**Background**

Small factories and test sites want to fetch and place light parts without installing a fixed robot at each station. They need a four-wheeled electric rover that carries a six-axis collaborative arm with a two-finger gripper. It works beside people, on concrete floors and across paved yards with joints, ramps and puddles.

The maker is a small automation integrator with its own metal workshop. It will build 30 a year.

**Goals**

- Carry 5 kg at the arm's tool face, tool included, in every pose.
- Pick parts up to 45 mm wide from the floor, 500 mm ahead of the vehicle's front edge.
- Drive at 1.5 m/s on the level.
- Climb and hold on 15° ramps with the arm drawn in. Work on 10° slopes with it stretched out.
- Run for two hours of mixed driving and handling on one charge.

**Constraints**

- Pass a doorway 800 mm clear, and turn round in a corridor 1.5 m wide with the arm drawn in.
- Straddle objects 90 mm high.
- Weigh no more than 130 kg without payload.
- The tool face follows ISO 9409-1-50-4-M6, so that customers can fit their own tools.
- An emergency stop must be within reach from either side and at the operator's hand. It must act through two channels and not depend on software. Loss of power must leave arm and vehicle held.
- The vehicle's underside and drive must stand spray from wet ground. The rest need not stand rain.
- The drive battery must come out without the vehicle being lifted.
- Parts and labour should cost about €30,000 a set. The budget for all patterns, moulds and dies together is €15,000, and two fitters do the assembly.

---

**Reaching the floor ahead of the wheels**

The floor pick fixes the layout. With the gripper pointing down and its tips on the floor, the wrist centre is 262 mm up: 124 mm to the tool face and 138 mm of gripper. The shoulder axis ends up at 511.5 mm, so the wrist drops 249.5 mm. I take an upper arm of 409 mm and a forearm of 367 mm. Stretched to that height they reach √(776² − 249.5²) = 735 mm forward.

If the arm stands in the middle of the vehicle, the front edge at 455 mm leaves only 280 mm of the 500 asked. I put it 300 mm forward of the middle, which gives 579 mm.

That places the arm 51 mm ahead of the front axle, so the heavy boxes go behind it. Stretched forward, arm and payload pull about 13 kg·m about that axle. The base alone (66 kg at 249 mm) and the controller (11 kg at 454 mm) hold back 21 kg·m.

The arm stands on a 15 mm aluminium plate on two slotted rails. The controller sits behind it in a folded aluminium enclosure, with the pendant on the lid. It only rests there: a holder that keeps it in place on ramps and in hard stops isn't in the model yet and must be added.

**Turning in a corridor**

Steered front wheels at 40° of lock on a 498 mm wheelbase need a corridor about 2 m wide. I choose skid steering, which turns about the vehicle's own middle, and pay for it in torque.

At 130 kg each tyre carries 319 N. With a friction of 0.8 it resists with 255 N. The ratio of wheelbase to wheel diagonal, 498/766, makes 166 N of that the drive's share, or 27 N m at a 160 mm radius. The 15° ramp needs only 14 N m a wheel with payload. A 400 W motor on a 30:1 right-angle gearbox gives 1.27 × 30 × 0.94 = 36 N m, and 540°/s is 1.5 m/s.

Four rigidly mounted wheels rock on uneven paving, and a wheel in the air neither drives nor brakes. Each wheel therefore gets an upper wishbone, two lower links and a coil-over damper, with 25 mm of travel up and 7 mm down. At ride height the spring's 460 N or so acts on a 52 mm lever against the wheel's 95 mm. That is 250 N, a quarter of the roughly 100 kg that is sprung.

Hub motors would save the half-shafts, but would put 3.4 kg on each moving upright and flex its cables. The gearmotors stay in the tub, and half-shafts with two universal joints lead out. Shafts and axles are quenched and tempered 42CrMo4. Brackets, wishbones and uprights are milled from 6061, 120 of each a year.

The tub is 3 mm steel, laser-cut, bent and seam-welded to its bulkheads. A bolted frame would leave many more joints to seal against spray. Three gasketed hatches close the belly, each with a drain valve.

The battery stands on the middle hatch. Together they are 126 mm high and slide out forwards under screw heads at 132 mm.

**Six joints from two sizes**

Stretched level, 5 kg at 900 mm loads the shoulder with 44 N m. I estimate 68 N m more for the arm itself, 112 in all. A 1.25 N m motor on a 120:1 strain-wave reducer gives 1.25 × 120 × 0.78 = 117 N m, with 217 N m at peak.

The small joint gives 0.5 × 80 × 0.75 = 30 N m. At the elbow the payload alone takes 24 N m, and the forearm and wrist add about 15, so J3 must be large as well. Large joints throughout would simplify stock, but one extra kilogram at the wrist centre costs the shoulder 7.6 N m, and it has at most 5 to spare. So J1 to J3 are large and J4 to J6 small. The last three axes meet in one point, which simplifies the control.

Two sizes also serve the cost aim: 90 joints of each are built a year, all with the same drive board. Each joint is a stack of crossed roller bearing, reducer, motor, brake and two encoders, around a hollow tube for the harness.

The housings are A356, sand-cast round one core and milled at their three openings, with walls of 4.5 and 4 mm. Milling them from solid would mean hollowing out a tee through its openings. Dies for the five different castings would not fit the €15,000, while sand patterns may. For the same reason caps and bands are printed in resin, and the vehicle's end fascias in PETG.

The upper arm is straight and round, so I turn it from thick 6061 tube. Its bending stress at 112 N m is below 10 MPa, and its diameter follows from the joints and the cable space.

Links and output flanges fit into collars, each held by radial screws under a two-piece band. One screw is off the pitch, so the link goes back on at one angle only.

**A gripper no wider than the wrist**

A left-and-right-hand spindle needs 25 mm of travel plus about 15 mm of nut for each jaw, 80 mm end to end, and the body is 74 mm across. Two racks on either side of one pinion can pass each other, and give 50 mm of opening.

The motor's 2.7 N m on a 7.2 mm pitch radius puts 187 N on each rack. I expect 130 N at each pad after guide friction. With rubber at a friction of 0.5, the two pads hold 130 N against the 37 N of a 3.8 kg part.

**Stopping without software**

Every axis has a spring-applied brake. The large ones hold 1.3 × 120 = 156 N m against the 112 needed, and the small ones 0.5 × 80 = 40 N m against less than 15. Each wheel brake holds 1.3 × 30 / 0.16 = 244 N. Nose down on 15° with 135 kg, the front pair's 488 N exceeds the 343 N of slope force.

There is a stop button on each deck wing and one on the pendant, all on two channels. One channel opens the battery contactor and the other drops the wheel drivers' enable. Each also holds one of two safety relays in series. These feed the only supply of the arm's brakes and motor gate drivers, so no processor has to act.

The base runs on 24 V, 30 Ah and the arm on its own 48 V, 8 Ah pack, so wheel surges don't pull down the arm's supply. Over two hours that allows an average of 360 W for driving and 192 W for the arm.

Power, stop supply and data run through the hollow joints from board to board. Each length ends in plugs, so a joint can be separated. Leads to the end hatches have loops that let the hatches down by 150 mm.

**Building and opening it**

The tub is welded and coated first. Fascias, bumpers, gearmotors and corners follow, then wheel drivers, side panels, deck and rails, then the fitted-out hatches and the wheels. The enclosure goes on with the controller inside, then takes its battery, lid and pendant. J1, J2 and the upper arm are joined on the bench and set on the foot as one. The other joints follow outward, with the harness pulled through each. The caps close when the plugs are in, and the gripper goes on last. Under a cap, the cable plate, joint encoder, drive board and encoder hub come off in turn to free the brake.

**Verdicts**

- 5 kg in every pose: missed until J4 has a stronger bearing, and narrowly missed in torque at full stretch. A load centred on the tool face needs 112 of 117 N m, but the gripper with 3.8 kg in its jaws needs just over 117, so the controller must shorten the reach slightly there until the upper arm is made 50 mm shorter. Both figures are estimates to be tested. The shorter arm takes 5 × 9.81 × 0.05 = 2.5 N m off the load's share alone. With elbow and wrist bent 90° it also swings the gripper into the front bumper and J3 into the lid's rail, which the long arm meets too when it leans far back, so the arm's way past both has still to be worked out.
- Floor pick: met, 579 mm ahead, and √(726² − 249.5²) + 300 − 455.5 = 526 mm with the shorter arm. Part width: met, 50 mm.
- Speed: met, 1.5 m/s with the arm drawn in; 0.3 m/s otherwise.
- Slopes: torque and brakes suffice on 15°. I estimate tipping at 20° with the arm stretched, so work stops at 10°; to be tested.
- Two hours: to be tested.
- Doorway: met, 703 mm at the widest point of wheel travel.
- Corridor: met. The wheels sweep 1.08 m and the pendant's lead, which hangs some 70 mm behind the bumper, about 1.15 m.
- Straddling 90 mm: met. The belly keeps 105 mm with the springs fully compressed, and the lower link ends 108 mm.
- Mass: estimated at 112 to 119 kg against 130. The upper figure leaves under a tenth, so the pieces must be summed before release and the first rover weighed.
- Tool face: met, four M6 on a 50 mm circle with a 31.5 mm pilot.
- Stops: the wiring has two channels, still to be validated. Reach is missed: the deck buttons sit about 0.3 m up, where ISO 13850 recommends at least 0.6 m, so they must be raised. The operator has a stop at hand only with the pendant. For driving by radio, a handset with a two-channel stop must be added.
- Beside people: not shown. The model has no sensor that stops the rover for a person; a risk assessment must settle which it needs, and the contact forces of arm and gripper must be measured against ISO/TS 15066.
- Held without power: met by the brake figures above.
- Spray: to be tested, once the universal joints have boots and the gearboxes a seal against the tub; the model has neither. The enclosure has open vents and is not rainproof.
- Battery removal: met on flat floor at ride height, with 6 mm to spare.
- €30,000 and €15,000: not costed; quotes for parts and patterns are needed before release. Two joint sizes, sand patterns, printed covers and folded sheet serve them.
- Two fitters: not shown; their hours for 30 sets a year have to be worked out.

The thin margins are my own trade-offs for a slim, light arm. J4's bearing sees an estimated 120 of its 124 N m of tilt in a hard stop, and J1's 200 of 240. They carry arm and load beside people, so J4's must give way to one with the static safety its maker asks for shock loads, and J1's too unless it proves to have it. The size of J4's new bearing, and the housing and output flange to suit it, have still to be worked out. Each kilogram this adds at the elbow costs the shoulder 9.81 × 0.359 = 3.5 N m even with the shorter arm, so the 50 mm off the upper arm must be checked again once the bearings are chosen.  In a full-speed emergency stop the rear wheels lighten, and the front brakes alone give 488 N on 119 kg, or 0.42 g, against tipping at an estimated 0.58 g. The rear brakes add to that while their wheels still carry load, so this needs a trial, also nose down on 15°. The controller holds the rover to 0.3 m/s unless the arm is drawn in.

The model that follows still has the long upper arm and the present J4 bearing. I won't release it until both are changed and tried, J1's bearing is cleared or changed, and the full-speed stop has been tried too. The other additions, tests and quotes named above must be done by then as well.

design.py (build123d, millimetres) builds the pieces and their assembly, and ends with product, the parts list, where each made piece names the folder of its shop programs. Part 1 of 5:

FILE: design.py
"""Four-wheel skid-steer rover with a six-axis collaborative arm and a parallel gripper."""
import functools
import math
from collections import defaultdict

from build123d import *


class Sizes:
    def __init__(self, **sizes):
        vars(self).update(sizes)


# ---- Chassis: x across, the front toward -y, z from the floor
TRACK, WHEELBASE, TYRE_R, TYRE_HALF, LUG_HEIGHT, LUGS = 582, 498, 160, 58, 9, 13
TUB_HALF, TUB_END, TUB_BOTTOM, TUB_LIP, TUB_T = 135, 340, 138, 101, 3.04
DECK_Z, DECK_FLAT, DECK_END, DECK_SLOPE, DECK_T = 326, 137, 378, 31, 1.9
ARCH_RUN, WING_RUN, WING_ROOT, WING_HALF, STOP_RUN = 41, 131, 130, 85, 95  # runs are measured down the deck's slope
TUB_TOP, TUB_INSIDE, FLOOR_Z = DECK_Z - DECK_T, TUB_HALF - TUB_T, TUB_BOTTOM + TUB_T
PANEL_KNEE_Z, PANEL_FOOT, PANEL_ARCH_HALF = 218, (192, 140), 50
RAIL_X, RAIL_W, RAIL_H, RAIL_FRONT, RAIL_REAR, RAIL_FLOOR, RAIL_LIP = 114, 40, 15, -398, 418, 3.5, 2.5
RAIL_TOP, RAIL_SCREWS = DECK_Z + RAIL_H, (-322, -284, -246, -180, -30, 150, 310)  # close together under the arm
BUMPER_Y, BUMPER_LOW, BUMPER_HIGH, BUMPER_D, BUMPER_WALL = 446, 165, 234, 19.05, 2
BUMPER_KNEE, BUMPER_TIP, BUMPER_SWEEP, BUMPER_BEND, BUMPER_GAP = 140, 74, 19, 50, 59
POST_X, POST_D, STAY_X, STAY_D, BUMPER_FOOT_T, BUMPER_BOLTS = 118, 15.875, 124, 12.7, 6.35, (148, 190)
FASCIA_HALF = 164
FASCIA_WALL, COWL_DEPTH, LAMP_DEPTH, LAMP_Z, LAMP_SIZE, PANEL_DEPTH = 3, 40, 24, 309, (180, 14, 6), 12
SERVICE_WINDOW, SERVICE_SEAL, PORT_COVER = ((0, 212), (90, 56)), ((94, 60), (102, 68)), ((0, 200), (20, 24))
SKIRT_SCREWS, SKIRT_SCREW_Y, SKIRT_STRIP = (24, 58, 86), 67, (14, 94, 59)  # up the side panel's skirt; the strip's two ends and its inner edge
BATTERY_SIZE, CLAMP_W, CLAMP_FOOT = (190, 180, 115), 60, 26  # 126 high on its hatch, so it slides out under the rover
BATTERY_LEAD_X, BATTERY_LEAD_RISE, CLAMP_WINDOW = 9, 99, (20, 40, 5)  # the battery's leads leave through the clamp: the window's height, width and corner radius
FOAM_T, FOAM_SEATED, RUBBER_T, RUBBER_SEATED = 3, 2.2, 1.5, 1.25  # foam is squeezed by 27%, and sheet rubber by 17%
HATCHES = {"Front hatch": (-237, (124, 150)), "Battery hatch": (0, (198, 240)), "Rear hatch": (237, (124, 150))}  # y and opening in the belly
HATCH_LAP, HATCH_PITCH, HATCH_TOP = (24, 20), 75, TUB_BOTTOM - RUBBER_SEATED
HATCH_Z = HATCH_TOP - DECK_T
DRAINS, DRAIN_D = [(48, -237), (70, 105), (48, 237)], 8  # one in each hatch, the tub's lowest plates
DRIVER_SIZE, LOOP_Y, LOOP_R, LOOP_TOP = (118, 76, 34), 324, 36, 304
LAMP_GROMMET_BORES, WING_GROMMET_BORES = ((-3, 3), (3, 3)), ((0, 4),)  # x and diameter of each lead
RADIO_AERIAL, RADIO_AERIAL_AT = (8, 40, 1), (70, 229)  # behind each plastic fascia, a quarter wave clear of the steel
CHASSIS_PLUGS = {"left drivers": (-27, -36), "left stop": (-27, -17), "front lamp": (-27, 2), "right drivers": (27, -36), "right stop": (27, -17), "contactor": (27, 2), "supply": (27, 20),
                 "rear lamp": (3, -47), "arm controller": (-17, -32), "power button": (-12, 32), "voltmeter": (14, 10), "radio": (8, 48)}
CHASSIS_BOARD, CHASSIS_BOARD_Y, CHASSIS_BOARD_HOLES, BOARD_T = (70, 110), 220, (60, 100), 2

# ---- One corner, on the +x side: (x, z)
WISHBONE, DROOP, TRAVEL = 97.5, 13, (-4, 15)
REACH_X, REACH_Z = WISHBONE * math.cos(math.radians(DROOP)), WISHBONE * math.sin(math.radians(DROOP))
DRIVE_Z, PIVOT_X, PIVOT_RISE, CARDAN_X, DAMPER_TOP = TYRE_R + REACH_Z, 155, 36, 165, (160, 290)
DAMPER_EYE, KNUCKLE_HALF, LUG_R, BALL_W, EYE_SLOT, BRACKET_T = (66, 17), 25, 9, 12, 10, 8
PIVOT_PLAY, PIVOT_SCREW = 0.05, 75  # one screw through each pivot: 170 MPa at peak drive, 600 on a kerb, class 12.9
THRUST_WASHER, BUSH_L, BUSH_FLANGE = (8.1, 14, 1), 5.5, (15, 1)  # drive and brake forces go through the bushes' flanges onto steel: 5 MPa at 500 N
THRUST_FACE = KNUCKLE_HALF + THRUST_WASHER[2]
LEG = (THRUST_FACE + PIVOT_PLAY + BUSH_FLANGE[1], PIVOT_SCREW / 2 - PIVOT_PLAY - BUSH_FLANGE[1])  # a wishbone leg's two faces
YOKE_L, YOKE_R, YOKE_SCREW_AT = 30, 14, 22.5  # DIN 808 joints with hexagon bores
SHAFT_HEX, SHAFT_END_R, SHAFT_PLAY, SHAFT_IN, PLUNGE = 14, 8, 0.1, 15, 1.5  # 73 MPa on the flats at 36 N m, 165 at 80
HUB_FACE, WHEEL_DISC, HUB_NOSE, WHEEL_PCD, TRIM_PCD, TRIM_T = 64, 3, 76, 60, 24, 1.52  # from the outer cardan centre
HUB_TRIANGLES = (53, 41)
SPRING = Sizes(wire=5, outer=38, coils=4, low_seat=20, top_seat=22)

# ---- Enclosure
BOX_FLOOR_HALF, BOX_CREASE, BOX_TOP, BOX_LIP, BOX_T = 177, (221, 422), (180, 588), 20, 2.28
BOX_NOSE_Y, BOX_KINK, BOX_BROW_Y, BOX_REAR_Y = -158, (-56, 452), -6, 421
FAN_AT, FAN_PITCH, METER_AT, BUTTON_AT, INLET_AT, AERIAL_AT, NOTCH_X = (-69, 536), 71.5, (93, 540), (95, 488), (165, 530), (96, 572), -156
BOX_CABLE_HOLE, BOX_GROMMET, TUB_GROMMET, LAMP_GROMMET, FAN_DEPTH = (-154, 400), 25, 14, 16, 15
CLIPS, CLIP_R, CLIP_T, CLIP_TAB = [(-155, -118, 0), (-141, 348, 180), (-165, 366, 0)], 5.6, 1.6, 11  # x, y and turn for the arm's, the base's and the pendant's cable
LID_RAIL_X, LID_RAIL_FRONT, LID_RAIL_LENGTH, LID_SCREWS = 131, 22, 380, (15, 140, 270, 400)
LID_TAB, LID_TAB_X = (24, 17), 82
PENDANT_AT, PENDANT_SIZE, PENDANT_YAW, PENDANT_TILT = (-2, 238), (264, 246), -12, 7
CONTROLLER_SIZE, CONTROLLER_BAY, CONTROLLER_REAR, CONTROLLER_X = (265, 370, 210), (200, 80, 85), 390, 24
PACK_SIZE, PACK_AT, BREAKER_SIZE, EAR, EAR_T = (48, 180, 160), (-135, 180), (40, 90, 40), 16, 3  # beside the controller, and reached from above

# ---- Arm
ARM_Y, PLATE_SIZE, FOOT_SQUARE, FOOT_BOLTS, FOOT_PINS = -300, (275, 204, 15), 180, 136, 150
SHOULDER_RISE, UPPER_ARM, FOREARM, WRIST = 155.5, 409, 367, 124
ARM_Z = RAIL_TOP + PLATE_SIZE[2]
UPPER_ARM_R, UPPER_ARM_BORE, ELBOW_PORT_Z, ELBOW_PORT_R = 42.5, 76.2, 68, 57

# A joint's z runs from the outer edge of its band toward its cap, and its side port opens toward +x.
# skin: height at the port, height at the back, radius, reach toward the port, half width there.
# cap: the two ends (x, z) of each oval and its half width.
# roller: the radii of bore, roller circle and flange, the flange's face, and the hub's back. dish: the inner ring's rim and web.
# Stopped by the brakes or at peak torque, arm straight and 5 kg at the flange, J1's bearing is tilted by 200 of its 240 N m, and J4's by 120 of its 124.
LARGE = Sizes(
    name="Large", band=59, collar=56, spigot=51, split=16, port_z=80, port_x=60, port_hole=36, wall=4.5, radial=(5, 12, 8, 22.5),
    skin=[(17, 17, 59, 59, 3), (22, 20, 59, 60, 14), (31, 26, 59.5, 60, 33), (45, 36, 60, 60, 47.5), (62, 47, 60.5, 60, 56), (80, 59, 61, 60, 59),
          (98, 71, 61, 60, 56), (115, 82, 61, 60, 47.5), (129, 92, 60.5, 60, 33), (139, 98, 60, 60, 15), (147, 104, 60, 60, 3)],
    cap=[(-58, 124, 50, 163, 56), (-55.5, 143, 38, 179, 50), (-52, 157, 30, 186, 44), (-46, 165, 23, 190, 37), (-38, 171, 15, 190.5, 29)],
    # Inside of the joint
    mouth=55, ledge=(35, 49), case_r=45, seat=42.5, case_screws=(4, 20, 8, 98), web=10, ratio=120,
    roller=(10, 40, 53.5, 22, 35), dish=(6, 5), out_screws=(6, 35, 8, 32), tie_screws=(4, 40, 12, 76), tie_floor=41.5, boss=(20, 10), cup_r=31, spline=(60, 72),
    stator=(21, 34.5, 85, 112), magnet=(88, 106), shaft=(18, 24, 22, 28), bearing=("6805", 25, 37, 7), rear_bearing=108, plate=(113, 118, 42.5),
    brake=(28, 48), tube=(15, 12), tube_bearing=("6802", 15, 24, 5), rotor_seal=(25, 32, 4), tube_seal=(15, 21, 3))
SMALL = Sizes(
    name="Small", band=44.5, collar=42, spigot=38, split=14, port_z=74, port_x=47.5, port_hole=28, wall=4, radial=(4, 10, 6, 0),
    skin=[(15, 15, 44.5, 44.5, 2), (24, 21, 45, 46.5, 5), (32, 27, 45.5, 47.5, 16), (41, 34, 46, 47.5, 30), (56, 44, 47, 47.5, 41), (74, 57, 48.5, 47.5, 45),
          (91, 69, 49.5, 47.5, 41.5), (104, 78, 50, 47.5, 33), (114, 86, 50, 47.5, 20), (121, 91, 49.5, 47.5, 8)],
    cap=[(-47.5, 113, 41, 135, 47), (-45, 134, 33, 149, 42), (-41, 150, 26, 159, 36), (-35, 159, 21, 164, 31), (-27, 163, 15, 167, 24)],
    # Inside of the joint
    mouth=41, ledge=(35, 45.5), case_r=33, seat=31, case_screws=(3, 20, 6, 74), web=9, ratio=80,
    roller=(7.5, 30, 40, 21.5, 31), dish=(5, 4), out_screws=(4, 30, 6, 23), tie_screws=(3, 25, 8, 55.5), tie_floor=38.5, boss=(15.5, 8), cup_r=22, spline=(48, 56),
    stator=(15, 25, 66, 89), magnet=(69, 84), shaft=(13, 16, 15, 19.5), bearing=("6803", 17, 26, 5), rear_bearing=87, plate=(90, 95, 37),
    brake=(23, 38), tube=(12, 10), tube_bearing=("6801", 12, 21, 5), rotor_seal=(17, 23, 3), tube_seal=(12, 18, 3))
FIT, SLIP, GLUED, TIGHT = 0.06, 0.18, 0.03, 0.008  # on the diameter: in a turned bore, in a milled bore, for retaining compound, under a bearing
PILOT, PUSH = 0.02, 0.01  # on the diameter: in a flexspline, and in a bearing that slides off
BAND_SEAT, SINK, SPIGOT_GAP, CAP_WALL, CAP_RIM, CAP_GAP, LIGHT_RING = 0.4, 0.35, 2, 2.5, 5, 0.8, (39, 43)
CAP_FACET = (0.5, 0.9, 0.8, 0.3, -1)  # its depth at each oval
CAP_WALL_SHARES = (1.1, 1.2, 1.5, 2.2, 0)  # more behind the facets and where a cap turns in to its top, so that its wall stays
ROLLER_FRONT, ROLLER_BACK, ROLLER_SPIGOT, TUBE_STOP = 18, 31, 1.5, 2
BRAKE_L, BOARD_RISE, CAP_POST, SPACER, CABLE_PLATE_T, CABLE_PLATE_HOLE = 11, 25, 40, 12, 1.52, 18
ENCODER_RING, READER_R, READER_T, READER_GAP = (20, 35), 13.5, 1, 0.5  # iC-MU150: 32 pole pairs at r 15.3 and 31 at r 11.7
HUB_SEAT, HUB_LIP, TUBE_RISE, TUBE_FLAT, GAP_SETTING, DOWEL_SEAT = 30, 1, 11, 0.4, 1.5, 5.97
LEAD_NOTCH, LEAD_ANGLE, CLOCKING = 6, 285, 7.5
DRIVE_BOARD_D, DRIVE_BOARD_HOLE, POST_PCD, TOOL_BOARD_D, TOOL_BOARD_PCD = 76, 17, 66, 54, 44
BOARD_POST_ANGLES, POST_NOTCH, BOARD_NOTCH, SOCKET_H, PLUG_H = (60, 120, 240, 300), 7.4, (40.5, 6), 9, 17
BUS_IN, BUS_OUT, TOOL_BUS = ((22.5, 0), (31.5, 0)), ((-6, 28), (5.5, 28.5)), ((16, 0), (6, 0))  # the sockets for power and for signals
MOTOR_PLUG, BRAKE_PLUG, LIGHT_PLUG = (0, -30), (-31.5, 0), (-31, -12)
FOOT_HEIGHT, TOOL_DROP, WRIST_OFFSET = SHOULDER_RISE - LARGE.port_z, WRIST - SMALL.port_z, SMALL.port_x + SMALL.port_z
FOREARM_RUN = FOREARM - ELBOW_PORT_Z - SMALL.port_x - SMALL.split
FOREARM_ROWS = [(0, 0, 0, 44.5), (0.09, 0.015, 10, 41), (0.21, 0.1, 26, 36), (0.36, 0.28, 36, 33), (0.5, 0.5, 39, 32.5),
                (0.64, 0.72, 36, 33), (0.79, 0.9, 26, 35), (0.91, 0.985, 10, 40), (1, 1, 0, 44.5)]  # share of run, share of offset, lean, radius
TOOL_PCD, TOOL_PILOT = 50, 31.5  # ISO 9409-1-50-4-M6
TOOL_SOCKET_Z, TOOL_FLAT = -12, (35.6, -4.5)  # the flat on which the socket seats and seals: how far from the axis, and its upper end

# ---- Gripper: z = 0 on the tool flange
GRIPPER_R, GRIPPER_FLAT, GRIPPER_TOP, GRIPPER_END, GRIPPER_SCREW_Z, GRIPPER_GLAND_Z, GRIPPER_RAMP = 37, 29, -8, -96, -16, -28, -48
GRIPPER_SEAM, GRIPPER_FLUTE, GRIPPER_NOTCH = (-77, 0.8, 0.5), (19.05, 0.6), (9.525, 3, 6)  # height, width and depth; diameter and depth; the same, and height
JAW_STROKE, FINGER_TIP, FINGER_T, FINGER_HALF, FINGER_GAP, JAW_COVER_T = 25, -138, 7.5, 8, 0.6, 1.9
PAD_T, PAD_L = 1.5, 22
MODULE, PINION_TEETH, RACK_ROOM, RACK_Z, MOTOR_FLOOR, COUPLING_END = 0.8, 18, (58, 36), (-95.8, -79), -72, -22.5
ROD_Y, ROD_HEIGHTS, ROD_D, ROD_L = 12.5, (-88.9, -82.5), 4, 68  # two rods keep each jaw from rolling
MOTOR_SHAFT, MOTOR_FLATS = 6, 4
PITCH_R = MODULE * PINION_TEETH / 2

PITCH = {2.5: 0.45, 3: 0.5, 4: 0.7, 5: 0.8, 6: 1, 8: 1.25, 12: 1.5, 20: 1.5}
CLEAR = {3: 3.4, 4: 4.5, 5: 5.5, 6: 6.6, 8: 9}
CLINCH = {4: (5.4, 7.9, 2), 5: (6.4, 8.7, 2), 6: (8.7, 11, 4)}  # shank, body, height
X, Y, Z = Vector(1, 0, 0), Vector(0, 1, 0), Vector(0, 0, 1)
LOW = (Align.CENTER, Align.CENTER, Align.MIN)


# ======== Features. A piece keeps its turned section, holes and flat pattern for its programs.
_open, FEATURES = [], {}


def piece(make):
    @functools.cache
    @functools.wraps(make)
    def built(*sizes):
        _open.append(Sizes(section=None, holes=[], flat=None, bends=[], place=None, blank=None))
        part = make(*sizes)
        FEATURES[id(part)] = _open.pop()
        return part
    return built


def features(part):
    return FEATURES[id(part)]


def sin(degrees):
    return math.sin(math.radians(degrees))


def cos(degrees):
    return math.cos(math.radians(degrees))


def tan(degrees):
    return math.tan(math.radians(degrees))


def profile(points, plane=Plane.XY):
    """A polygon. A third number chamfers that corner, or rounds it if negative."""
    with BuildSketch(plane) as sketch:
        Polygon(*[p[:2] for p in points], align=None)
        for x, y, size in (p for p in points if len(p) > 2):
            corner = min(sketch.vertices(), key=lambda v: math.hypot(v.X - x, v.Y - y))
            chamfer(corner, size) if size > 0 else fillet(corner, -size)
    return sketch.sketch


def both_sides(points):
    """Half an outline and its mirror image in the second axis."""
    return [*points, *[(-p[0], *p[1:]) for p in reversed(points)]]


def spin(points, at=Location(), mode=Mode.ADD):
    """Revolves a section (r, z) about the z axis of at."""
    section = profile(points, Plane.XZ)
    if _open and _open[-1].section is None:
        _open[-1].section = section
    revolve(section.moved(at), Axis.Z.located(at), mode=mode)


def sleeve(inner, outer, z0, z1, edge=0):
    return [(r, z, edge) if edge and r else (r, z) for r, z in ((inner, z0), (outer, z0), (outer, z1), (inner, z1))]


def block(x, y, z, radius=0, mode=Mode.ADD):
    """A box between the limits x, y and z, its upright edges rounded."""
    corners = [(x[i], y[k], -radius) if radius else (x[i], y[k]) for i, k in ((0, 0), (1, 0), (1, 1), (0, 1))]
    extrude(profile(corners, Plane.XY.offset(z[0])), z[1] - z[0], dir=Z, mode=mode)


def upright_plane(y):
    return Plane(origin=(0, y, 0), x_dir=X, z_dir=-Y)


def spot(at, out=Z):
    """The mouth of a hole or the seat of a screw; its z points out of the work."""
    return Location(Plane(origin=at, z_dir=out))


def ring(pcd, count, z, out=Z, start=None):
    angles = [(180 / count if start is None else start) + 360 * k / count for k in range(count)]
    return [spot((pcd / 2 * cos(a), pcd / 2 * sin(a), z), out) for a in angles]


def radial(r, z, angles):
    return [spot((r * cos(a), r * sin(a), z), (cos(a), sin(a), 0)) for a in angles]


def moved(at, spots, rise=0):
    return [at * s * Pos(0, 0, rise) for s in spots]


def outward(at):
    return Plane(at).z_dir


def _bore(spots, wall, **hole):
    r, z = wall[-1]
    section = Face(Wire.make_polygon([(0, 0, 1), (wall[0][0], 0, 1), *[(a, 0, b) for a, b in wall], (0, 0, z - r / tan(59))]))
    tool = Solid.revolve(section.clean(), 360, Axis.Z)
    with Locations(*spots):
        add(tool, mode=Mode.SUBTRACT)
    _open[-1].holes += [Sizes(at=s.position, along=-outward(s), **hole) for s in spots]


def drill(spots, d, depth, sink=0, ream=False):
    """Holes at full diameter to depth; sink is the diameter of a 90 degree countersink."""
    mouth = [(sink / 2, 0), (d / 2, (d - sink) / 2)] if sink else [(d / 2, 0)]
    _bore(spots, [*mouth, (d / 2, -depth)], d=d, depth=depth, sink=sink, ream=ream, tap=0)


def tap(spots, d, depth, left=False):
    """Threads to depth, drilled two and a half pitches further."""
    core, end = round(d - PITCH[d] + 0.01, 1), depth + 2.5 * PITCH[d]
    _bore(spots, [(d / 2, 0), (d / 2, -depth), (core / 2, -depth), (core / 2, -end)], d=core, depth=end, sink=0, ream=False, tap=d, tap_depth=depth, left=left)


def unpierced(builder):
    """Keeps the piece as it stands before its holes, for the milling programs."""
    _open[-1].blank = builder.part


def plate(sketch, t):
    _open[-1].flat, _open[-1].t = sketch, t
    extrude(sketch, t, dir=Z)


def facets(path):
    """The plane and the length of each leg of a path (x, z); the sheet lies on the path's left."""
    legs = [(Vector(a[0], 0, a[1]), Vector(b[0] - a[0], 0, b[1] - a[1])) for a, b in zip(path, path[1:])]
    return [(Plane(origin=start, x_dir=run, z_dir=run.cross(Y)), run.length) for start, run in legs]


def strip(length, y0, y1):
    return [(0, y0), (length, y0), (length, y1), (0, y1)]


def folded(path, t, r, outlines, holes=(), base=0):
    """Sheet bent along y to follow path. outlines: for each leg (distance along it, y); holes: (spots, diameter)."""
    legs, made = facets(path), _open[-1]
    turns = [-a.x_dir.get_signed_angle(b.x_dir, Y) for (a, _), (b, _) in zip(legs, legs[1:])]
    backs = [0, *[(r + t * (turn > 0)) * tan(abs(turn) / 2) for turn in turns], 0]
    k, run, flat, faces = 0.38 if r <= t else 0.43, 0, [], []
    for i, ((plane, length), outline) in enumerate(zip(legs, outlines)):
        with BuildSketch() as leg:
            add(profile(outline) if isinstance(outline, list) else outline)
            with Locations((backs[i], 0)):
                Rectangle(length - backs[i] - backs[i + 1], 3000, align=(Align.MIN, Align.CENTER), mode=Mode.INTERSECT)
            for spots, d in holes:
                points = [plane.to_local_coords(s.position) for s in spots if abs(outward(s).dot(plane.z_dir)) > 0.999]
                if points := [(p.X, p.Y) for p in points if abs(p.Z - t / 2) < 12 and 0 < p.X < length]:
                    with Locations(*points):
                        Circle(d / 2, mode=Mode.SUBTRACT)
        faces.append(leg.sketch)
        extrude(leg.sketch.moved(plane.location), t, dir=plane.z_dir)
    for i, (plane, length) in enumerate(legs):
        flat.append(faces[i].moved(Pos(run - backs[i], 0)))
        if i == base:
            made.place, made.base = plane.location * Pos(backs[i] - run, 0), run + (length - backs[i] - backs[i + 1]) / 2
        run += length - backs[i] - backs[i + 1]
        if i == len(turns):
            break
        ends = [e.bounding_box() for face, s in ((faces[i], length - backs[i + 1]), (faces[i + 1], backs[i + 1]))
                for e in face.edges().filter_by(Axis.Y) if abs(e.center().X - s) < 0.001]
        y0, y1, allowance = max(b.min.Y for b in ends), min(b.max.Y for b in ends), math.radians(abs(turns[i])) * (r + k * t)
        edge = Plane(origin=plane.from_local_coords((length - backs[i + 1], 0, 0)), x_dir=plane.z_dir, z_dir=-plane.x_dir)
        axis = Axis(edge.origin + plane.z_dir * (r + t if turns[i] > 0 else -r), -Y if turns[i] > 0 else Y)
        revolve(profile(strip(t, y0, y1), edge), axis, abs(turns[i]))
        flat.append(profile(strip(allowance, y0, y1)).moved(Pos(run, 0)))
        made.bends.append(Sizes(x=run + allowance / 2, y=(y0, y1), angle=turns[i], radius=r, k=k))
        run += allowance
    made.flat, made.t = flat[0].fuse(*flat[1:]).clean(), t


# ======== Standard parts
def hexagon(across, z0, z1, mode=Mode.ADD, turn=0):
    corners = [(across / 2 / cos(30) * cos(turn + 60 * k), across / 2 / cos(30) * sin(turn + 60 * k)) for k in range(6)]
    extrude(profile(corners, Plane.XY.offset(z0)), z1 - z0, dir=Z, mode=mode)


@piece
def make_cap_screw(d, length):
    head, key = {3: (5.5, 2.5), 4: (7, 3), 5: (8.5, 4), 6: (10, 5), 8: (13, 6)}[d]
    with BuildPart() as screw:
        spin([(0, -length), (d / 2, -length, 0.35), (d / 2, 0), (head / 2, 0), (head / 2, d, d / 10), (0, d)])
        hexagon(key, 0.45 * d, d, Mode.SUBTRACT)
    return screw.part


@piece
def make_button_screw(d, length):
    head, key = {3: (5.7, 2), 4: (7.6, 2.5), 5: (9.5, 3), 6: (10.5, 4)}[d]
    with BuildPart() as screw:
        spin([(0, -length), (d / 2, -length, 0.35), (d / 2, 0), (head / 2, 0), (head / 2, 0.15 * d), (0.28 * head, 0.55 * d), (0, 0.55 * d)])
        hexagon(key, 0.2 * d, d, Mode.SUBTRACT)
    return screw.part


@piece
def make_flat_screw(d, length):
    with BuildPart() as screw:
        spin([(0, -length), (d / 2, -length, 0.3), (d / 2, -0.62 * d), (1.12 * d, 0), (0, 0)])
        hexagon({3: 2, 4: 2.5, 5: 3}[d], -0.44 * d, 0, Mode.SUBTRACT)
    return screw.part


@piece
def make_shoulder_screw(length):
    with BuildPart() as screw:
        spin([(0, -length - 11), (3, -length - 11, 0.5), (3, -length), (3.98, -length), (3.98, 0), (6.5, 0), (6.5, 5.5, 0.5), (0, 5.5)])
        hexagon(4, 2, 5.5, Mode.SUBTRACT)
    return screw.part


@piece
def make_set_screw(d, length):
    with BuildPart() as screw:
        spin([(0, -length), (d / 2, -length, 0.35), (d / 2, 0), (0, 0)])
        hexagon(d / 2, -d / 2, 0, Mode.SUBTRACT)
    return screw.part


@piece
def make_clinch_nut(d):
    shank, body, height = CLINCH[d]
    with BuildPart() as nut:
        spin([(d / 2, -0.9), (shank / 2, -0.9), (shank / 2, 0), (body / 2, 0), (body / 2, height), (d / 2, height)])
    return nut.part


@piece
def make_nut(d, across, height):
    with BuildPart() as nut:
        hexagon(across, 0, height)
        Hole(d / 2)
    return nut.part


@piece
def make_lock_nut(d, across, height):
    with BuildPart() as nut:
        hexagon(across, 0, max(0.8 * d, height - 1.8))
        spin(sleeve(0, 0.45 * across, 0, height))
        Hole(d / 2)
    return nut.part


@piece
def make_washer(bore, outside, t):
    with BuildPart() as washer:
        spin(sleeve(bore / 2, outside / 2, 0, t))
    return washer.part


@piece
def make_standoff(length):
    with BuildPart() as standoff:
        hexagon(5.5, 0, length)
        spin(sleeve(0, 1.5, -6, 0))
        tap([spot((0, 0, length))], 3, 8)
    return standoff.part


@piece
def make_round(bore, outside, z0, z1):
    """Pins, bushes, inserts and rings."""
    with BuildPart() as part:
        spin(sleeve(bore / 2, outside / 2, z0, z1, 0 if bore else 0.4))
    return part.part


def race_split(bore, outside):
    return bore + 0.32 * (outside - bore)


def make_inner_ring(name, bore, outside, width):
    return make_round(bore, race_split(bore, outside), 0, width)


def make_outer_ring(name, bore, outside, width):
    return make_round(race_split(bore, outside) + 0.2, outside, 0, width)


@piece
def make_gland(d, lead):
    with BuildPart() as gland:
        spin([(0, -6), (d / 2, -6), (d / 2, 0), (0.55 * d, 0), (0.55 * d, 0.9 * d), (0.38 * d, 1.1 * d), (0, 1.1 * d)])
        hexagon(1.15 * d, 0, 0.2 * d)
        hexagon(1.15 * d, 0.45 * d, 0.85 * d)
        Hole(lead / 2)
    return gland.part


# ======== Arm: castings and covers
def collar_screws(j, r):
    """The first is off the pitch, so a link goes back on at one angle only."""
    d, length, count, start = j.radial
    return radial(r, (j.split + SPIGOT_GAP) / 2 - 0.5, [start + 360 * k / count + CLOCKING * (k == 0) for k in range(count)])


def band_screws(j, r):
    return radial(r, j.split / 2, (90, 270))


def collar_section(j, hole, stock=0):
    """The socket that takes an output flange or a link's spigot; the band lies round it."""
    top = j.split + stock
    mouth = (j.spigot - stock, top) if stock else (j.spigot, top, 0.5)
    return [(j.collar + stock, top), mouth, (j.spigot - stock, SPIGOT_GAP + stock), (hole, SPIGOT_GAP + stock)]


def collar_holes(j, at=Location()):
    d, wall = j.radial[0], j.collar - j.spigot
    drill(moved(at, collar_screws(j, j.collar)), CLEAR[d], wall + 0.5, sink=2.24 * d + 2 * SINK)
    tap(moved(at, band_screws(j, j.collar)), 3, wall + 1.2)


def port(j, elbow=False):
    """The frame of the joint or link that sits in a housing's side port."""
    x, z = (LARGE.port_x, ELBOW_PORT_Z) if elbow else (j.port_x, j.port_z)
    return Location(Plane(origin=(x, 0, z), x_dir=-Z, z_dir=X))


def seam(j):
    """The slanted face under the cap."""
    z_port, z_back, r, reach, _ = j.skin[-1]
    slope = Vector(reach + r, 0, z_port - z_back)
    return Plane(origin=(0, 0, z_back + slope.Z * r / slope.X), x_dir=slope, z_dir=slope.cross(Y))


def girth(row, wall=0, rise=0):
    """A housing's section: round at the back, and flowing to the port's width in front."""
    z_port, z_back, r, reach, half = row
    height = lambda x: z_back + (z_port - z_back) * (x + row[2]) / (row[3] + row[2]) + rise
    r, reach, half = r - wall, reach - wall, half * (1 - wall / r)
    last = math.degrees(math.acos(half / r))
    side = [(reach * sin(last * k / 5) / sin(last), r * cos(last * k / 5)) for k in range(5, 0, -1)] + [(-r * sin(18 * k), r * cos(18 * k)) for k in range(5)]
    points = [Vector(x, y, height(x)) for x, y in [*side, (-r, 0), *[(x, -y) for x, y in reversed(side)]]]
    return Face(Wire([Edge.make_spline(points, parameters=list(range(len(points)))), Edge.make_line(points[-1], points[0])]))


def skin_rows(j, elbow):
    return [*[(a, b, r, min(r, reach), min(half, 4)) for a, b, r, reach, half in j.skin[:-1]], j.skin[-1]] if elbow else j.skin


def elbow_flare(wall):
    """The elbow's small barrel widens to meet the third joint."""
    x = LARGE.port_x
    with BuildPart() as flare:
        spin([(0, 2 - x), (35 - wall, 2 - x), (44 - wall, -45, -30), (48.5 - wall, -22, -50), (ELBOW_PORT_R - wall, -wall), (0, -wall)], port(SMALL, True))
    return flare.part


@functools.cache
def housing_skin(j, elbow=False, stock=0):
    rows, nxt = skin_rows(j, elbow), LARGE if elbow else j
    with BuildPart() as skin:
        loft([girth(row) for row in rows])
        if stock:
            extrude(girth(rows[0]), stock, dir=-Z)
            extrude(girth(rows[-1]), stock, dir=Z)
        if elbow:
            add(elbow_flare(0))
        rough = nxt.band - 0.5
        seat = ELBOW_PORT_R if elbow else rough
        neck = [*[(seat, BAND_SEAT), (rough, 1)][:2 * elbow], (rough, nxt.split + stock)] if stock else [(seat, BAND_SEAT), (nxt.collar, BAND_SEAT), (nxt.collar, nxt.split)]
        spin([(0, -3), (nxt.collar - 2, -3), (seat, -0.4), *neck, (0, nxt.split + stock)], port(j, elbow))
    return skin.part


@functools.cache
def housing_room(j, elbow=False, stock=0, past=1):
    """All that is hollow in a housing, running past its three openings."""
    rows, nxt, z0 = skin_rows(j, elbow), LARGE if elbow else j, j.split + 1
    with BuildPart() as room:
        loft([girth(row, j.wall) for row in rows])
        extrude(girth(rows[-1], j.wall), past, dir=Z)
        if elbow:
            add(elbow_flare(j.wall + 0.5))
        split(bisect_by=Plane.XY.offset(j.ledge[1]))
        mouth, pilot, step = j.mouth - stock, j.case_r - stock, j.ledge[0] - stock
        spin([(0, z0 - past), (mouth, z0 - past), (mouth, step), (pilot, step) if stock else (pilot, step, 0.5), (pilot, j.ledge[1] + 1), (0, j.ledge[1] + 1)])
        socket = collar_section(nxt, j.port_hole, stock)[1:]
        lead_in = [socket[0][:2]] if stock else [(nxt.spigot + 0.5, nxt.split), (nxt.spigot, nxt.split - 0.5)]
        spin([(0, nxt.split + past), (lead_in[0][0], nxt.split + past), *lead_in[bool(stock):], *socket[1:], (j.port_hole, -14), (0, -14)], port(j, elbow))
    return room.part


@piece
def make_housing(j, elbow=False):
    d, length, count, pcd = j.case_screws
    with BuildPart() as housing:
        add(housing_skin(j, elbow))
        add(housing_room(j, elbow), mode=Mode.SUBTRACT)
        tap(ring(pcd, count, j.ledge[0], -Z), d, j.roller[3] + length - j.ledge[0] + 2 * PITCH[d])
        collar_holes(LARGE if elbow else j, port(j, elbow))
    return housing.part


def oval(row, wall=0):
    x0, z0, x1, z1, half = row
    run = Vector(x1 - x0, 0, z1 - z0)
    plane = Plane(origin=((x0 + x1) / 2, 0, (z0 + z1) / 2), x_dir=run, z_dir=run.cross(Y))
    points = [plane.from_local_coords(((run.length / 2 - wall) * cos(18 * k), (half - wall) * sin(18 * k))) for k in range(20)]
    return Face(Wire([Edge.make_spline(points, periodic=True)]))


def seam_oval(j, wall=0, rise=0):
    z_port, z_back, r, reach, _ = j.skin[-1]
    return oval((-r, z_back + rise, reach + 0.3, z_port + rise, r), wall)


def board_z(j):
    return j.plate[1] + BOARD_RISE


def cap_seat(j):
    """The cap and the cable plate stand on posts of their own, so a push on the cap doesn't reach the encoders' readers."""
    return j.plate[1] + CAP_POST + CABLE_PLATE_T


def board_posts(z):
    """They hold the readers within 0.2 of their radius; 0.5 is allowed."""
    return [spot((POST_PCD / 2 * cos(a), POST_PCD / 2 * sin(a), z)) for a in BOARD_POST_ANGLES]


@functools.cache
def cap_skin(j, wall=0):
    with BuildPart() as skin:
        loft([seam_oval(j, wall + 0.6, CAP_GAP + 2.7), *[oval(row, wall * share) for row, share in zip(j.cap[:-1] if wall else j.cap, CAP_WALL_SHARES)]])
    return skin.part


def cap_flanks(j):
    """Longer and flatter than the cap, it leaves a shallow facet on each flank."""
    longer = lambda x0, z0, x1, z1, half: (x0 - (x1 - x0) / 4, z0 - (z1 - z0) / 4, x1 + (x1 - x0) / 4, z1 + (z1 - z0) / 4, half)
    z_port, z_back, r, reach, _ = j.skin[-1]
    rows = [(-r, z_back + 1, reach, z_port + 1, r + 2), *[(*row[:4], row[4] - depth) for row, depth in zip(j.cap, CAP_FACET)]]
    x0, z0, x1, z1, half = rows[-1]
    with BuildPart() as flanks:
        loft([oval(longer(*row)) for row in [*rows[:-1], (x0, z0 + 0.5, x1, z1 + 0.5, half)]])
    return flanks.part


@piece
def make_cap(j):
    posts, lip = ring(POST_PCD, 4, cap_seat(j)), j.wall + 1.2
    with BuildPart() as cap:
        add(cap_skin(j))
        add(cap_flanks(j), mode=Mode.INTERSECT)
        extrude(seam_oval(j, -0.3, CAP_GAP), CAP_RIM, dir=Z)
        extrude(seam_oval(j, 1.2), FOAM_SEATED, dir=seam(j).z_dir, mode=Mode.SUBTRACT)  # the gasket's groove
        extrude(seam_oval(j, lip, 2.6), 5, dir=-Z)
        with BuildPart(mode=Mode.SUBTRACT):
            add(cap_skin(j, CAP_WALL))
            extrude(seam_oval(j, lip + 1.8, -4), 10, dir=Z)
            with Locations(*posts):
                Cylinder(4.6, 50, align=LOW, mode=Mode.SUBTRACT)
        with Locations(*moved(Location(), posts, 3)):
            Cylinder(3.1, 50, align=LOW, mode=Mode.SUBTRACT)
            Cylinder(1.7, 8, mode=Mode.SUBTRACT)
    return cap.part


@piece
def make_lit_cap(layer):
    """The base joint's cap in three layers: 0 its skirt, 1 the ring that lets the status light out, 2 its crown."""
    low, high = (seam(LARGE).offset(h) for h in LIGHT_RING)
    with BuildPart() as part:
        add(make_cap(LARGE))
        for plane, keep in [[(low, Keep.BOTTOM)], [(low, Keep.TOP), (high, Keep.BOTTOM)], [(high, Keep.TOP)]][layer]:
            split(bisect_by=plane, keep=keep)
        with BuildPart(mode=Mode.ADD if layer == 2 else Mode.SUBTRACT):
            with Locations(*ring(POST_PCD, 4, cap_seat(LARGE))):
                Cylinder(4.5 if layer == 2 else 4.7, 50, align=LOW)
            if layer == 2:
                add(make_cap(LARGE), mode=Mode.INTERSECT)
    return part.part


@piece
def make_cap_gasket(j):
    z_port, z_back, r, reach, _ = j.skin[-1]
    long = math.hypot(r + reach, z_port - z_back) / 2
    with BuildPart() as gasket:
        with BuildSketch(mode=Mode.PRIVATE) as sketch:
            with Locations(((reach - r) / 2, 0)):
                Ellipse(long - 1.3, r - 1.3)
                Ellipse(long - j.wall - 0.4, r - j.wall - 0.4, mode=Mode.SUBTRACT)
        plate(sketch.sketch, FOAM_T)
    return gasket.part


@piece
def make_band(j):
    """Half of the band that hides a collar's screws."""
    with BuildPart() as band:
        spin([(j.collar, BAND_SEAT + 0.1), (j.band, BAND_SEAT + 0.1, 0.6), (j.band, j.split - 0.1, 0.6), (j.collar, j.split - 0.1)])
        split(bisect_by=Plane.XZ.offset(-0.1), keep=Keep.BOTTOM)
        drill(band_screws(j, j.band)[:1], CLEAR[3], 4, sink=6.72)
    return band.part


FOOT_RECESS, FOOT_BOLT_SEAT, FOOT_BLEND, FOOT_GLAND, GLAND_SEAT, GLAND_WALL = 81, 10, 3, spot((58, 0, 46), X), 28, 6.5


def foot_bolts(z):
    return ring(FOOT_BOLTS * math.sqrt(2), 4, z)


@functools.cache
def foot_skin(stock=0):
    j, half, top = LARGE, FOOT_SQUARE / 2, FOOT_HEIGHT
    with BuildPart() as skin:
        spin([(0, -stock), (135, -stock), (135, 11), (62, 25, -9), (60, top), (j.collar + stock + 0.4 * bool(stock), top), (j.collar + stock, top + j.split + stock), (0, top + j.split + stock)])
        with BuildSketch(Plane.XY.offset(-2)):
            RectangleRounded(2 * half, 2 * half, 28)
        extrude(amount=top + 25, taper=2, mode=Mode.INTERSECT)
        fillet([edge for edge in skin.edges() if 11 < edge.bounding_box().min.Z and edge.bounding_box().max.Z < 22], FOOT_BLEND)
    return skin.part


@functools.cache
def foot_room(stock=0, past=1):
    j, top = LARGE, FOOT_HEIGHT
    socket = [(r, top + z) for r, z, *_ in collar_section(j, 44, stock)[1:]]
    lead_in = [] if stock else [(j.spigot + 0.5, top + j.split), (j.spigot, top + j.split - 0.5)]
    with BuildPart() as room:
        spin([(0, -past), (FOOT_RECESS, -past), (FOOT_RECESS, 13, -4), (55, 18, -8), (54, top - 14, -4), (44, top - 5), *socket[:0:-1], *lead_in[::-1],
              (j.spigot - stock + 0.5 * (not stock), top + j.split + past), (0, top + j.split + past)])
        for side in (-1, 1):
            block(sorted((side * (FOOT_PINS / 2 - 7), side * 90)), (-7, 7), (-past, 20), 6, Mode.SUBTRACT)  # the dowels' bosses
        spin(sleeve(0, GLAND_SEAT / 2 + 1, -GLAND_WALL, 0), FOOT_GLAND, Mode.SUBTRACT)  # the gland's boss
    return room.part


@piece
def make_foot():
    with BuildPart() as foot:
        add(foot_skin())
        add(foot_room(), mode=Mode.SUBTRACT)
        with Locations(*foot_bolts(FOOT_BOLT_SEAT)):
            Cylinder(8, 20, align=LOW, mode=Mode.SUBTRACT)
        drill(foot_bolts(FOOT_BOLT_SEAT), CLEAR[8], FOOT_BOLT_SEAT + 0.5)
        drill(ring(FOOT_PINS, 2, 0, -Z, 0), 6.03, 9, ream=True)
        spin(sleeve(0, GLAND_SEAT / 2, 0, 10), FOOT_GLAND, Mode.SUBTRACT)
        tap([FOOT_GLAND], 20, 12)
        collar_holes(LARGE, Pos(0, 0, FOOT_HEIGHT))
    return foot.part


@piece
def make_upper_arm():
    j = LARGE
    half, spigot, depth = UPPER_ARM / 2 - j.port_x - j.split, j.spigot - SLIP / 2, j.split - SPIGOT_GAP
    end = [(UPPER_ARM_R, half - 37, -110), (58, half - 3), (58, half, 0.4), (spigot, half), (spigot, half + depth, 0.6), (44, half + depth, 0.5), (44, half - 12), (UPPER_ARM_BORE / 2, half - 42)]
    with BuildPart() as arm:
        spin([*end, *[(r, -z, *more) for r, z, *more in reversed(end)]])
        for turn in (0, 180):
            tap(moved(Rot(turn, 0, 0) * Pos(0, 0, -half - j.split), collar_screws(j, spigot)), j.radial[0], 9.5)
    return arm.part


FOREARM_END = Pos(WRIST_OFFSET, 0, -FOREARM_RUN - SMALL.split)  # the frame of the wrist housing's collar


def forearm_sections(wall):
    planes = [(Plane(origin=(across * WRIST_OFFSET, 0, -along * FOREARM_RUN), x_dir=(cos(lean), 0, sin(lean)), z_dir=(-sin(lean), 0, cos(lean))), r) for along, across, lean, r in FOREARM_ROWS]
    return [Face(Wire.make_circle(min(r - wall, 31.5) if wall else r, plane)) for plane, r in planes]


@functools.cache
def forearm_skin(stock=0):
    j = SMALL
    with BuildPart() as skin:
        loft(forearm_sections(0))
        spin(sleeve(0, j.collar + stock, 0, j.split + stock))
        spin([(0, SPIGOT_GAP - stock), (j.spigot - SLIP / 2 + stock, SPIGOT_GAP - stock, *[0.6][:not stock]), (j.spigot - SLIP / 2 + stock, j.split), (0, j.split)], FOREARM_END)
    return skin.part


@functools.cache
def forearm_room(stock=0, past=1):
    j = SMALL
    socket = [p[:2] for p in collar_section(j, 31.5, stock)[2:]]
    lead_in = [(j.spigot - stock, j.split + past)] if stock else [(j.spigot + 0.5, j.split + past), (j.spigot + 0.5, j.split), (j.spigot, j.split - 0.5)]
    with BuildPart() as room:
        loft(forearm_sections(j.wall))
        spin([(0, j.split + past), *lead_in, *socket, (31.5, 0), (0, 0)])
        spin(sleeve(0, 31.5, SPIGOT_GAP - past, j.split), FOREARM_END)
    return room.part


@piece
def make_forearm():
    with BuildPart() as forearm:
        add(forearm_skin())
        add(forearm_room(), mode=Mode.SUBTRACT)
        collar_holes(SMALL)
        tap(moved(FOREARM_END * Rot(0, 0, 180), collar_screws(SMALL, SMALL.spigot)), SMALL.radial[0], 8.5)
    return forearm.part


TOOL_FLOOR, TOOL_SOCKET = -36, spot((-TOOL_FLAT[0], 0, TOOL_SOCKET_Z), -X)


@piece
def make_tool_flange():
    j, face = SMALL, -TOOL_DROP
    with BuildPart() as flange:
        spin([(0, face + 6), (TOOL_PILOT / 2, face + 6), (TOOL_PILOT / 2, face, 0.5), (31.5, face, 0.5), (31.5, face + 5.5), (35, face + 5.5, 0.6), (35.5, -18, -20), (j.collar, -1),
              *collar_section(j, 34), (34, -1), (29, -6), (29, TOOL_FLOOR), (0, TOOL_FLOOR)])
        block((-j.band, -TOOL_FLAT[0]), (-j.band, j.band), (face, TOOL_FLAT[1]), mode=Mode.SUBTRACT)
        tap(ring(TOOL_PCD, 4, face, -Z), 6, 9)
        drill(ring(TOOL_PCD, 1, face, -Z, 0), 6, 8, ream=True)
        tap([TOOL_SOCKET], 8, 9.5)
        tap(ring(TOOL_BOARD_PCD, 2, TOOL_FLOOR), 3, 7)
        collar_holes(j)
    return flange.part


# ======== Arm: the inside of a joint
@piece
def make_output_flange(j):
    """Its pilot passes through the roller bearing, and centres the flexspline. The tube stops on the shoulder in its bore, whose mouth is rounded for the harness."""
    r, pilot, bore, end = j.spigot - SLIP / 2, j.roller[0] - PILOT / 2, (j.tube[0] + GLUED) / 2, j.roller[4] + 5
    d, length, count, pcd = j.out_screws
    with BuildPart() as flange:
        spin([(j.tube[1] / 2, j.web, -1.2), (r - 7, j.web), (r - 7, SPIGOT_GAP, 0.4), (r, SPIGOT_GAP, 0.6), (r, j.split, 0.3), (j.roller[1] - 2, j.split), (j.roller[1] - 2, j.split + 1),
              (pilot, j.split + 1), (pilot, end, 0.4), (bore, end, 0.4), (bore, j.web + TUBE_STOP), (j.tube[1] / 2, j.web + TUBE_STOP)])
        drill(ring(pcd, count, j.web, -Z), CLEAR[d], j.split + 1.5 - j.web)
        tap(collar_screws(j, r), j.radial[0], 9)
    return flange.part


def encoder_z(j):
    return board_z(j) + BOARD_T + READER_T + READER_GAP


def tube_flat(j):
    """How far the flat is from the axis, and its two ends. It fixes the joint encoder's zero; the disc slides on it down to a feeler gauge on the reader, and is locked there."""
    return j.tube[0] / 2 - TUBE_FLAT, encoder_z(j) - GAP_SETTING, board_z(j) + TUBE_RISE


@piece
def make_output_tube(j):
    flat, shoulder, top = tube_flat(j)
    with BuildPart() as tube:
        spin(sleeve(j.tube[1] / 2, (j.tube[0] - PUSH) / 2, j.web + TUBE_STOP, top, 0.2))
        block((-10, -flat), (-10, 10), (shoulder, top), mode=Mode.SUBTRACT)
    return tube.part


@piece
def make_roller_inner(j):
    (bore, circle, outside, face, back), (rim, web) = j.roller, j.dish
    front, end, hub = j.split + 1, ROLLER_BACK + ROLLER_SPIGOT, j.boss[0]
    with BuildPart() as race:
        spin([(bore, front), (circle, front), (circle, end), (circle - rim, end), (circle - rim, front + web, -1.5), (hub, front + web, -1.5), (hub, back), (bore, back)])
        drill(ring(j.out_screws[3], j.out_screws[2], back), CLEAR[j.out_screws[0]], back)
    return race.part


@piece
def make_roller_outer(j):
    """Its flange is screwed to the housing through the gear case's, and its spigot centres it in the gear case."""
    (bore, circle, outside, face, back), (d, length, count, pcd) = j.roller, j.case_screws
    nose, spigot, end = pcd / 2 - d - 0.5, j.seat + ROLLER_SPIGOT - PILOT / 2, ROLLER_BACK + ROLLER_SPIGOT
    with BuildPart() as race:
        spin([(circle + 0.1, ROLLER_FRONT), (nose, ROLLER_FRONT), (nose, face), (outside, face, 0.3), (outside, ROLLER_BACK, 0.3), (spigot, ROLLER_BACK), (spigot, end, 0.3), (circle + 0.1, end)])
        drill(ring(pcd, count, face, -Z), CLEAR[d], ROLLER_BACK - face + 0.5)
    return race.part


@piece
def make_flexspline(j):
    z0, (boss_r, boss_t), r = j.roller[4], j.boss, j.cup_r
    with BuildPart() as cup:
        spin([(j.roller[0], z0), (boss_r, z0), (boss_r, z0 + 2), (r, z0 + 2, -1.5), (r, j.spline[1] - 1), (r - 0.7, j.spline[1] - 1), (r - 0.7, z0 + 2.7, -0.8),
              (boss_r, z0 + 2.7), (boss_r, z0 + boss_t), (j.roller[0], z0 + boss_t)])
        tap(ring(j.out_screws[3], j.out_screws[2], z0, -Z), j.out_screws[0], boss_t)
    return cup.part


@piece
def make_circular_spline(j):
    with BuildPart() as spline:
        spin(sleeve(j.cup_r + 0.1, j.seat, *j.spline))
        drill(ring(j.tie_screws[3], j.tie_screws[2], j.spline[1]), CLEAR[j.tie_screws[0]], 20)
    return spline.part

def double_d(j, z0, z1):
    """The bore that takes the rotor shaft's two flats."""
    with BuildSketch(Plane.XY.offset(z0)) as bore:
        Circle(j.shaft[1] / 2 + 0.01)
        Rectangle(j.shaft[2] + 0.04, 40, mode=Mode.INTERSECT)
    extrude(bore.sketch, z1 - z0, mode=Mode.SUBTRACT)


@piece
def make_wave_generator(j):
    with BuildPart() as cam:
        spin(sleeve(0, j.cup_r - 0.8, j.spline[0], j.spline[1] - 1))
        double_d(j, *j.spline)
        spin(sleeve(j.tube_seal[1] / 2, j.tube_seal[1] / 2 + 4, j.spline[0] - j.tube_seal[2] - 1, j.spline[0]))  # the hub that holds the tube's seal
    return cam.part


@piece
def make_gear_case(j):
    r, seat, (spline, end), step = j.case_r - SLIP / 2, j.seat, j.spline, j.ledge[0]
    front, rim, mouth, recess = ROLLER_BACK, j.roller[2], j.seat + ROLLER_SPIGOT, ROLLER_BACK + ROLLER_SPIGOT + 0.3
    with BuildPart() as case:
        spin([(mouth, front, 0.3), (rim, front, 0.4), (rim, step, 0.4), (r, step), (r, end + 3, 0.6), (seat, end + 3, 0.4), (seat, spline), (j.cup_r + 2.5, spline),
              (j.cup_r + 2.5, j.tie_floor), (seat, j.tie_floor), (seat, recess), (mouth, recess)])
        drill(ring(j.case_screws[3], j.case_screws[2], front, -Z), CLEAR[j.case_screws[0]], step - front + 0.5)
        drill(ring(j.tie_screws[3], j.tie_screws[2], j.tie_floor, -Z), CLEAR[j.tie_screws[0]], spline - j.tie_floor + 0.5)
    return case.part


@piece
def make_lip_seal(shaft, seat, width):
    """Drawn free, its back at z = 0 and its lip toward the grease."""
    a, b = shaft / 2, seat / 2
    with BuildPart() as seal:
        spin([(a + 0.6, 0), (b + 0.1, 0, 0.3), (b + 0.1, -width), (b - 1, -width), (b - 1, -1), (a + 1.3, -1), (a + 0.9, 0.5 - width), (a - 0.15, 0.8 - width)])
    return seal.part


def front_bearing(j):
    return j.spline[1] + j.rotor_seal[2] + 1


@piece
def make_motor_case(j):
    r, seat, z0, z1, back = j.seat - FIT / 2, (j.bearing[2] + GLUED) / 2, j.spline[1], j.plate[0], front_bearing(j) + j.bearing[3]
    stator, seal = j.stator[1] + 0.02, j.rotor_seal[1] / 2
    with BuildPart() as case:
        spin([(seal, z0, 0.4), (r, z0, 0.5), (r, z1, 0.3), (stator, z1, 0.4), (stator, j.stator[2]), (stator - 2, j.stator[2]), (stator - 2, back), (seat, back, 0.4),
              (seat, front_bearing(j)), (seal, front_bearing(j))])
        tap(ring(j.tie_screws[3], j.tie_screws[2], z0, -Z), j.tie_screws[0], 2.5 * j.tie_screws[0] + 1.5)
        tap(ring(j.tie_screws[3], 4, z1, Z, 0), 3, 8.5)
    return case.part


@piece
def make_stator(j):
    bore, r, z0, z1 = j.stator
    with BuildPart() as stator:
        spin([(bore + 0.6, z0), (r, z0), (r, z1 - 5), (r - 1.5, z1 - 5), (r - 1.5, z1 - 1.5, -1.5), (bore + 0.6, z1 - 1.5, -1.5), (bore + 0.6, j.magnet[1]), (bore, j.magnet[1]), (bore, j.magnet[0]), (bore + 0.6, j.magnet[0])])
    return stator.part


def make_rotor(j):
    return make_round(j.shaft[3] + 0.04, 2 * j.stator[0] - 1, *j.magnet)


def shaft_end(j):
    return j.plate[1] + BRAKE_L + 5


def shaft_flats(j):
    return (j.spline[0], j.spline[1] - 1), (j.plate[1] + 2, shaft_end(j))


def to_flat(j):
    """From the rotor shaft's axis to a flat. The flats are under size, so that wave generator and brake disc slide on."""
    return (j.shaft[2] - SHAFT_PLAY) / 2


@piece
def make_rotor_shaft(j):
    bore, end, _, middle = (d / 2 for d in j.shaft)
    seat, width = (j.bearing[1] + TIGHT) / 2, j.bearing[3]
    z = (j.spline[0], j.spline[1] - 1, front_bearing(j) + width, j.rear_bearing, j.rear_bearing + width + 1, shaft_end(j))
    with BuildPart() as shaft:
        spin([(bore, z[0]), (end, z[0], 0.3), (end, z[1]), (seat, z[1], 0.3), (seat, z[2]), (middle, z[2], 0.3), (middle, z[3], 0.3), (seat, z[3]), (seat, z[4], 0.3), (end, z[4]), (end, z[5], 0.3), (bore, z[5])])
        for run in shaft_flats(j):
            for side in (-1, 1):
                block((side * to_flat(j), side * 20), (-20, 20), run, mode=Mode.SUBTRACT)
    return shaft.part


def lead_notch(j):
    """The round end of the notch in which the motor's leads come up beside the brake; it is open along its x."""
    return Rot(0, 0, LEAD_ANGLE) * Pos(j.stator[1] - 3, 0, 0)


@piece
def make_rear_plate(j):
    z0, z1, r = j.plate
    seat, pilot, boss, back = (j.bearing[2] + PILOT) / 2, j.stator[1] - 0.01, j.stator[0] - 0.2, j.rear_bearing + j.bearing[3] + 0.3  # this bearing floats
    with BuildPart() as rear:
        spin([(seat, j.rear_bearing, 0.3), (boss, j.rear_bearing), (boss, z0 - 1.5), (pilot, z0 - 1.5, 0.4), (pilot, z0), (r, z0, 0.3), (r, z1, 0.3), (seat - 1.5, z1), (seat - 1.5, back), (seat, back)])
        drill(ring(j.tie_screws[3], 4, z1, Z, 0), CLEAR[3], 5.5)
        tap(ring(POST_PCD, 4, z1) + board_posts(z1) + ring(j.brake[1], 3, z1, Z, 15), 3, 7.5)
        with BuildSketch(Plane(lead_notch(j)).offset(z1)):
            SlotCenterPoint((15, 0), (0, 0), LEAD_NOTCH)
        extrude(amount=-10, mode=Mode.SUBTRACT)
    return rear.part


@piece
def make_brake_body(j):
    r, z0, bore = j.brake[0], j.plate[1], j.shaft[1] / 2 + 1.5
    with BuildPart() as body:
        spin([(bore, z0), (r, z0), (r, z0 + BRAKE_L, 0.5), (bore, z0 + BRAKE_L), (bore, z0 + 5.2), (r - 7, z0 + 5.2), (r - 7, z0 + 1.8), (bore, z0 + 1.8)])
        drill(ring(j.brake[1], 3, z0 + BRAKE_L, Z, 15), CLEAR[3], BRAKE_L)
    return body.part


@piece
def make_brake_disc(j):
    z0 = j.plate[1] + 2
    with BuildPart() as disc:
        spin(sleeve(0, j.brake[0] - 7.5, z0, z0 + 3))
        double_d(j, z0, z0 + 3)
    return disc.part


def hub_screw(j, r):
    return spot((-r, 0, shaft_end(j) - 2), -X)


def tube_bearing_z(j):
    return shaft_end(j) + HUB_LIP


@piece
def make_encoder_hub(j):
    """A set screw holds it on the rotor shaft's flat. With its bearing and its ring it slides off, and frees the brake."""
    end, floor = shaft_end(j), tube_bearing_z(j)
    bore, lip, seat, r, top = (j.shaft[1] + GLUED) / 2, j.tube[0] / 2 + 0.6, (j.tube_bearing[2] + GLUED) / 2, (HUB_SEAT - GLUED) / 2, floor + j.tube_bearing[3]
    with BuildPart() as hub:
        spin([(bore, end - 4.5, 0.3), (r + 0.9, end - 4.5), (r + 0.9, floor + 1), (r, floor + 1), (r, top, 0.3), (seat, top, 0.3), (seat, floor), (seat - 1.2, floor), (seat - 1.2, floor - 0.3),
              (lip, floor - 0.3), (lip, end), (bore, end)])
        tap([hub_screw(j, r + 0.9)], 3, r + 2.2 - bore)
    return hub.part


@piece
def make_motor_encoder():
    """A cup that carries the two tracks on its face; z = 0 is the hub's top."""
    (bore, r), seat = (d / 2 for d in ENCODER_RING), HUB_SEAT / 2
    with BuildPart() as cup:
        spin([(bore, 0), (seat, 0), (seat, -3.8), (r, -3.8), (r, 1.5), (bore, 1.5)])
    return cup.part


def encoder_screw(j, r):
    return spot((-r, 0, board_z(j) + TUBE_RISE - 2.7), -X)


@piece
def make_joint_encoder(j):
    (flat, _, top), z0, bore = tube_flat(j), encoder_z(j), j.tube[0] / 2 + 0.01
    with BuildPart() as disc:
        spin([(0, z0), (ENCODER_RING[1] / 2, z0), (ENCODER_RING[1] / 2, z0 + 2), (bore + 4, z0 + 2), (bore + 4, top), (0, top)])
        with BuildSketch(Plane.XY.offset(z0)):
            Circle(bore)
            split(bisect_by=Plane.YZ.offset(-flat - 0.02))
        extrude(amount=top - z0, mode=Mode.SUBTRACT)
        tap([encoder_screw(j, bore + 4)], 3, 5)
    return disc.part


@piece
def make_reader():
    with BuildPart() as reader:
        Box(5, 5, READER_T, align=LOW)
    return reader.part


@piece
def make_drive_board():
    with BuildPart() as board:
        with BuildSketch():
            Circle(DRIVE_BOARD_D / 2)
            Circle(DRIVE_BOARD_HOLE / 2, mode=Mode.SUBTRACT)
            with Locations(*[s.position for s in board_posts(0)]):
                Circle(1.6, mode=Mode.SUBTRACT)
            with PolarLocations(POST_PCD / 2, 4, 45):
                SlotCenterPoint((5, 0), (0, 0), POST_NOTCH, mode=Mode.SUBTRACT)  # the cap's posts pass here
            with PolarLocations(BOARD_NOTCH[0], 2, 90):
                Circle(BOARD_NOTCH[1], mode=Mode.SUBTRACT)  # the wires go down here
        extrude(amount=BOARD_T)
    return board.part


@piece
def make_tool_board():
    with BuildPart() as board:
        with BuildSketch():
            Circle(TOOL_BOARD_D / 2)
            with PolarLocations(TOOL_BOARD_PCD / 2, 2, 90):
                Circle(1.6, mode=Mode.SUBTRACT)
        extrude(amount=BOARD_T)
    return board.part


@piece
def make_cable_plate():
    with BuildPart() as cable_plate:
        with BuildSketch(mode=Mode.PRIVATE) as sketch:
            Circle(14)
            for angle in (45, -45):
                SlotCenterToCenter(POST_PCD, 7.6, rotation=angle)
            Circle(CABLE_PLATE_HOLE / 2, mode=Mode.SUBTRACT)
            with PolarLocations(POST_PCD / 2, 4, 45):
                Circle(CLEAR[3] / 2, mode=Mode.SUBTRACT)
            with PolarLocations(20, 4, 45):
                SlotOverall(6, 2.4, mode=Mode.SUBTRACT)  # for cable ties
        plate(sketch.sketch, CABLE_PLATE_T)
    return cable_plate.part


@piece
def make_joint_seal(j):
    """Drawn free: its lip is pressed back a fifth by the collar, and its rim by the housing."""
    r, z = j.mouth, j.split
    with BuildPart() as seal:
        spin([(r - 1.8, z + 4), (r - 1.8, z + 1.2), (r - 1, z - 0.25), (r - 0.5, z - 0.25), (r - 1, z + 1.2), (r + 0.2, z + 1.2), (r + 0.2, z + 4, 0.4)])
    return seal.part


@piece
def make_grommet(hole, t):
    """For a hole in a sheet that lies from z = -t to 0."""
    r, lip = hole / 2, 1.2
    with BuildPart() as grommet:
        spin([(r - 2, -t - lip, -0.6), (r + 0.6, -t - lip, 0.5), (r + 0.6, -t), (r, -t), (r, 0), (r + 1.5, 0), (r + 1.5, lip, -0.6), (r - 2, lip, -0.6)])
    return grommet.part


@piece
def make_sealing_grommet(hole, t, bores):
    """A closed grommet that grips each lead."""
    with BuildPart() as grommet:
        add(make_grommet(hole, t))
        spin(sleeve(0, hole / 2 - 1, -t, 0))
        for x, d in bores:
            with Locations((x, 0, 0)):
                Hole(d / 2)
    return grommet.part


@piece
def make_drain_valve():
    """Its cross slit lets water out, and shuts against spray."""
    with BuildPart() as valve:
        add(make_grommet(DRAIN_D, DECK_T))
        spin(sleeve(0, DRAIN_D / 2 - 1, 0, 0.5))
        for turn in (0, 90):
            Box(DRAIN_D - 4.4, 0.2, 2, rotation=(0, 0, turn), mode=Mode.SUBTRACT)
    return valve.part


@piece
def make_o_ring(bore, cord):
    with BuildPart() as seal:
        Torus((bore + cord) / 2, cord / 2)
    return seal.part


@piece
def make_status_light():
    with BuildPart() as light:
        spin(sleeve(11, 14, 0, 2))
    return light.part


@piece
def make_tool_plug():
    with BuildPart() as plug:
        spin([(0, -7), (4, -7), (4, 0), (5.5, 0), (5.5, 3), (4.5, 3), (4.5, 5), (5.5, 5, 0.4), (5.5, 14, 0.4), (4.5, 14), (4.5, 28, -2), (0, 28)])
        spin([(0, 0), (4.2, 0), (3.5, 16), (0, 16)], Pos(0, 0, 23) * Rot(90, 0, 0))
    return plug.part
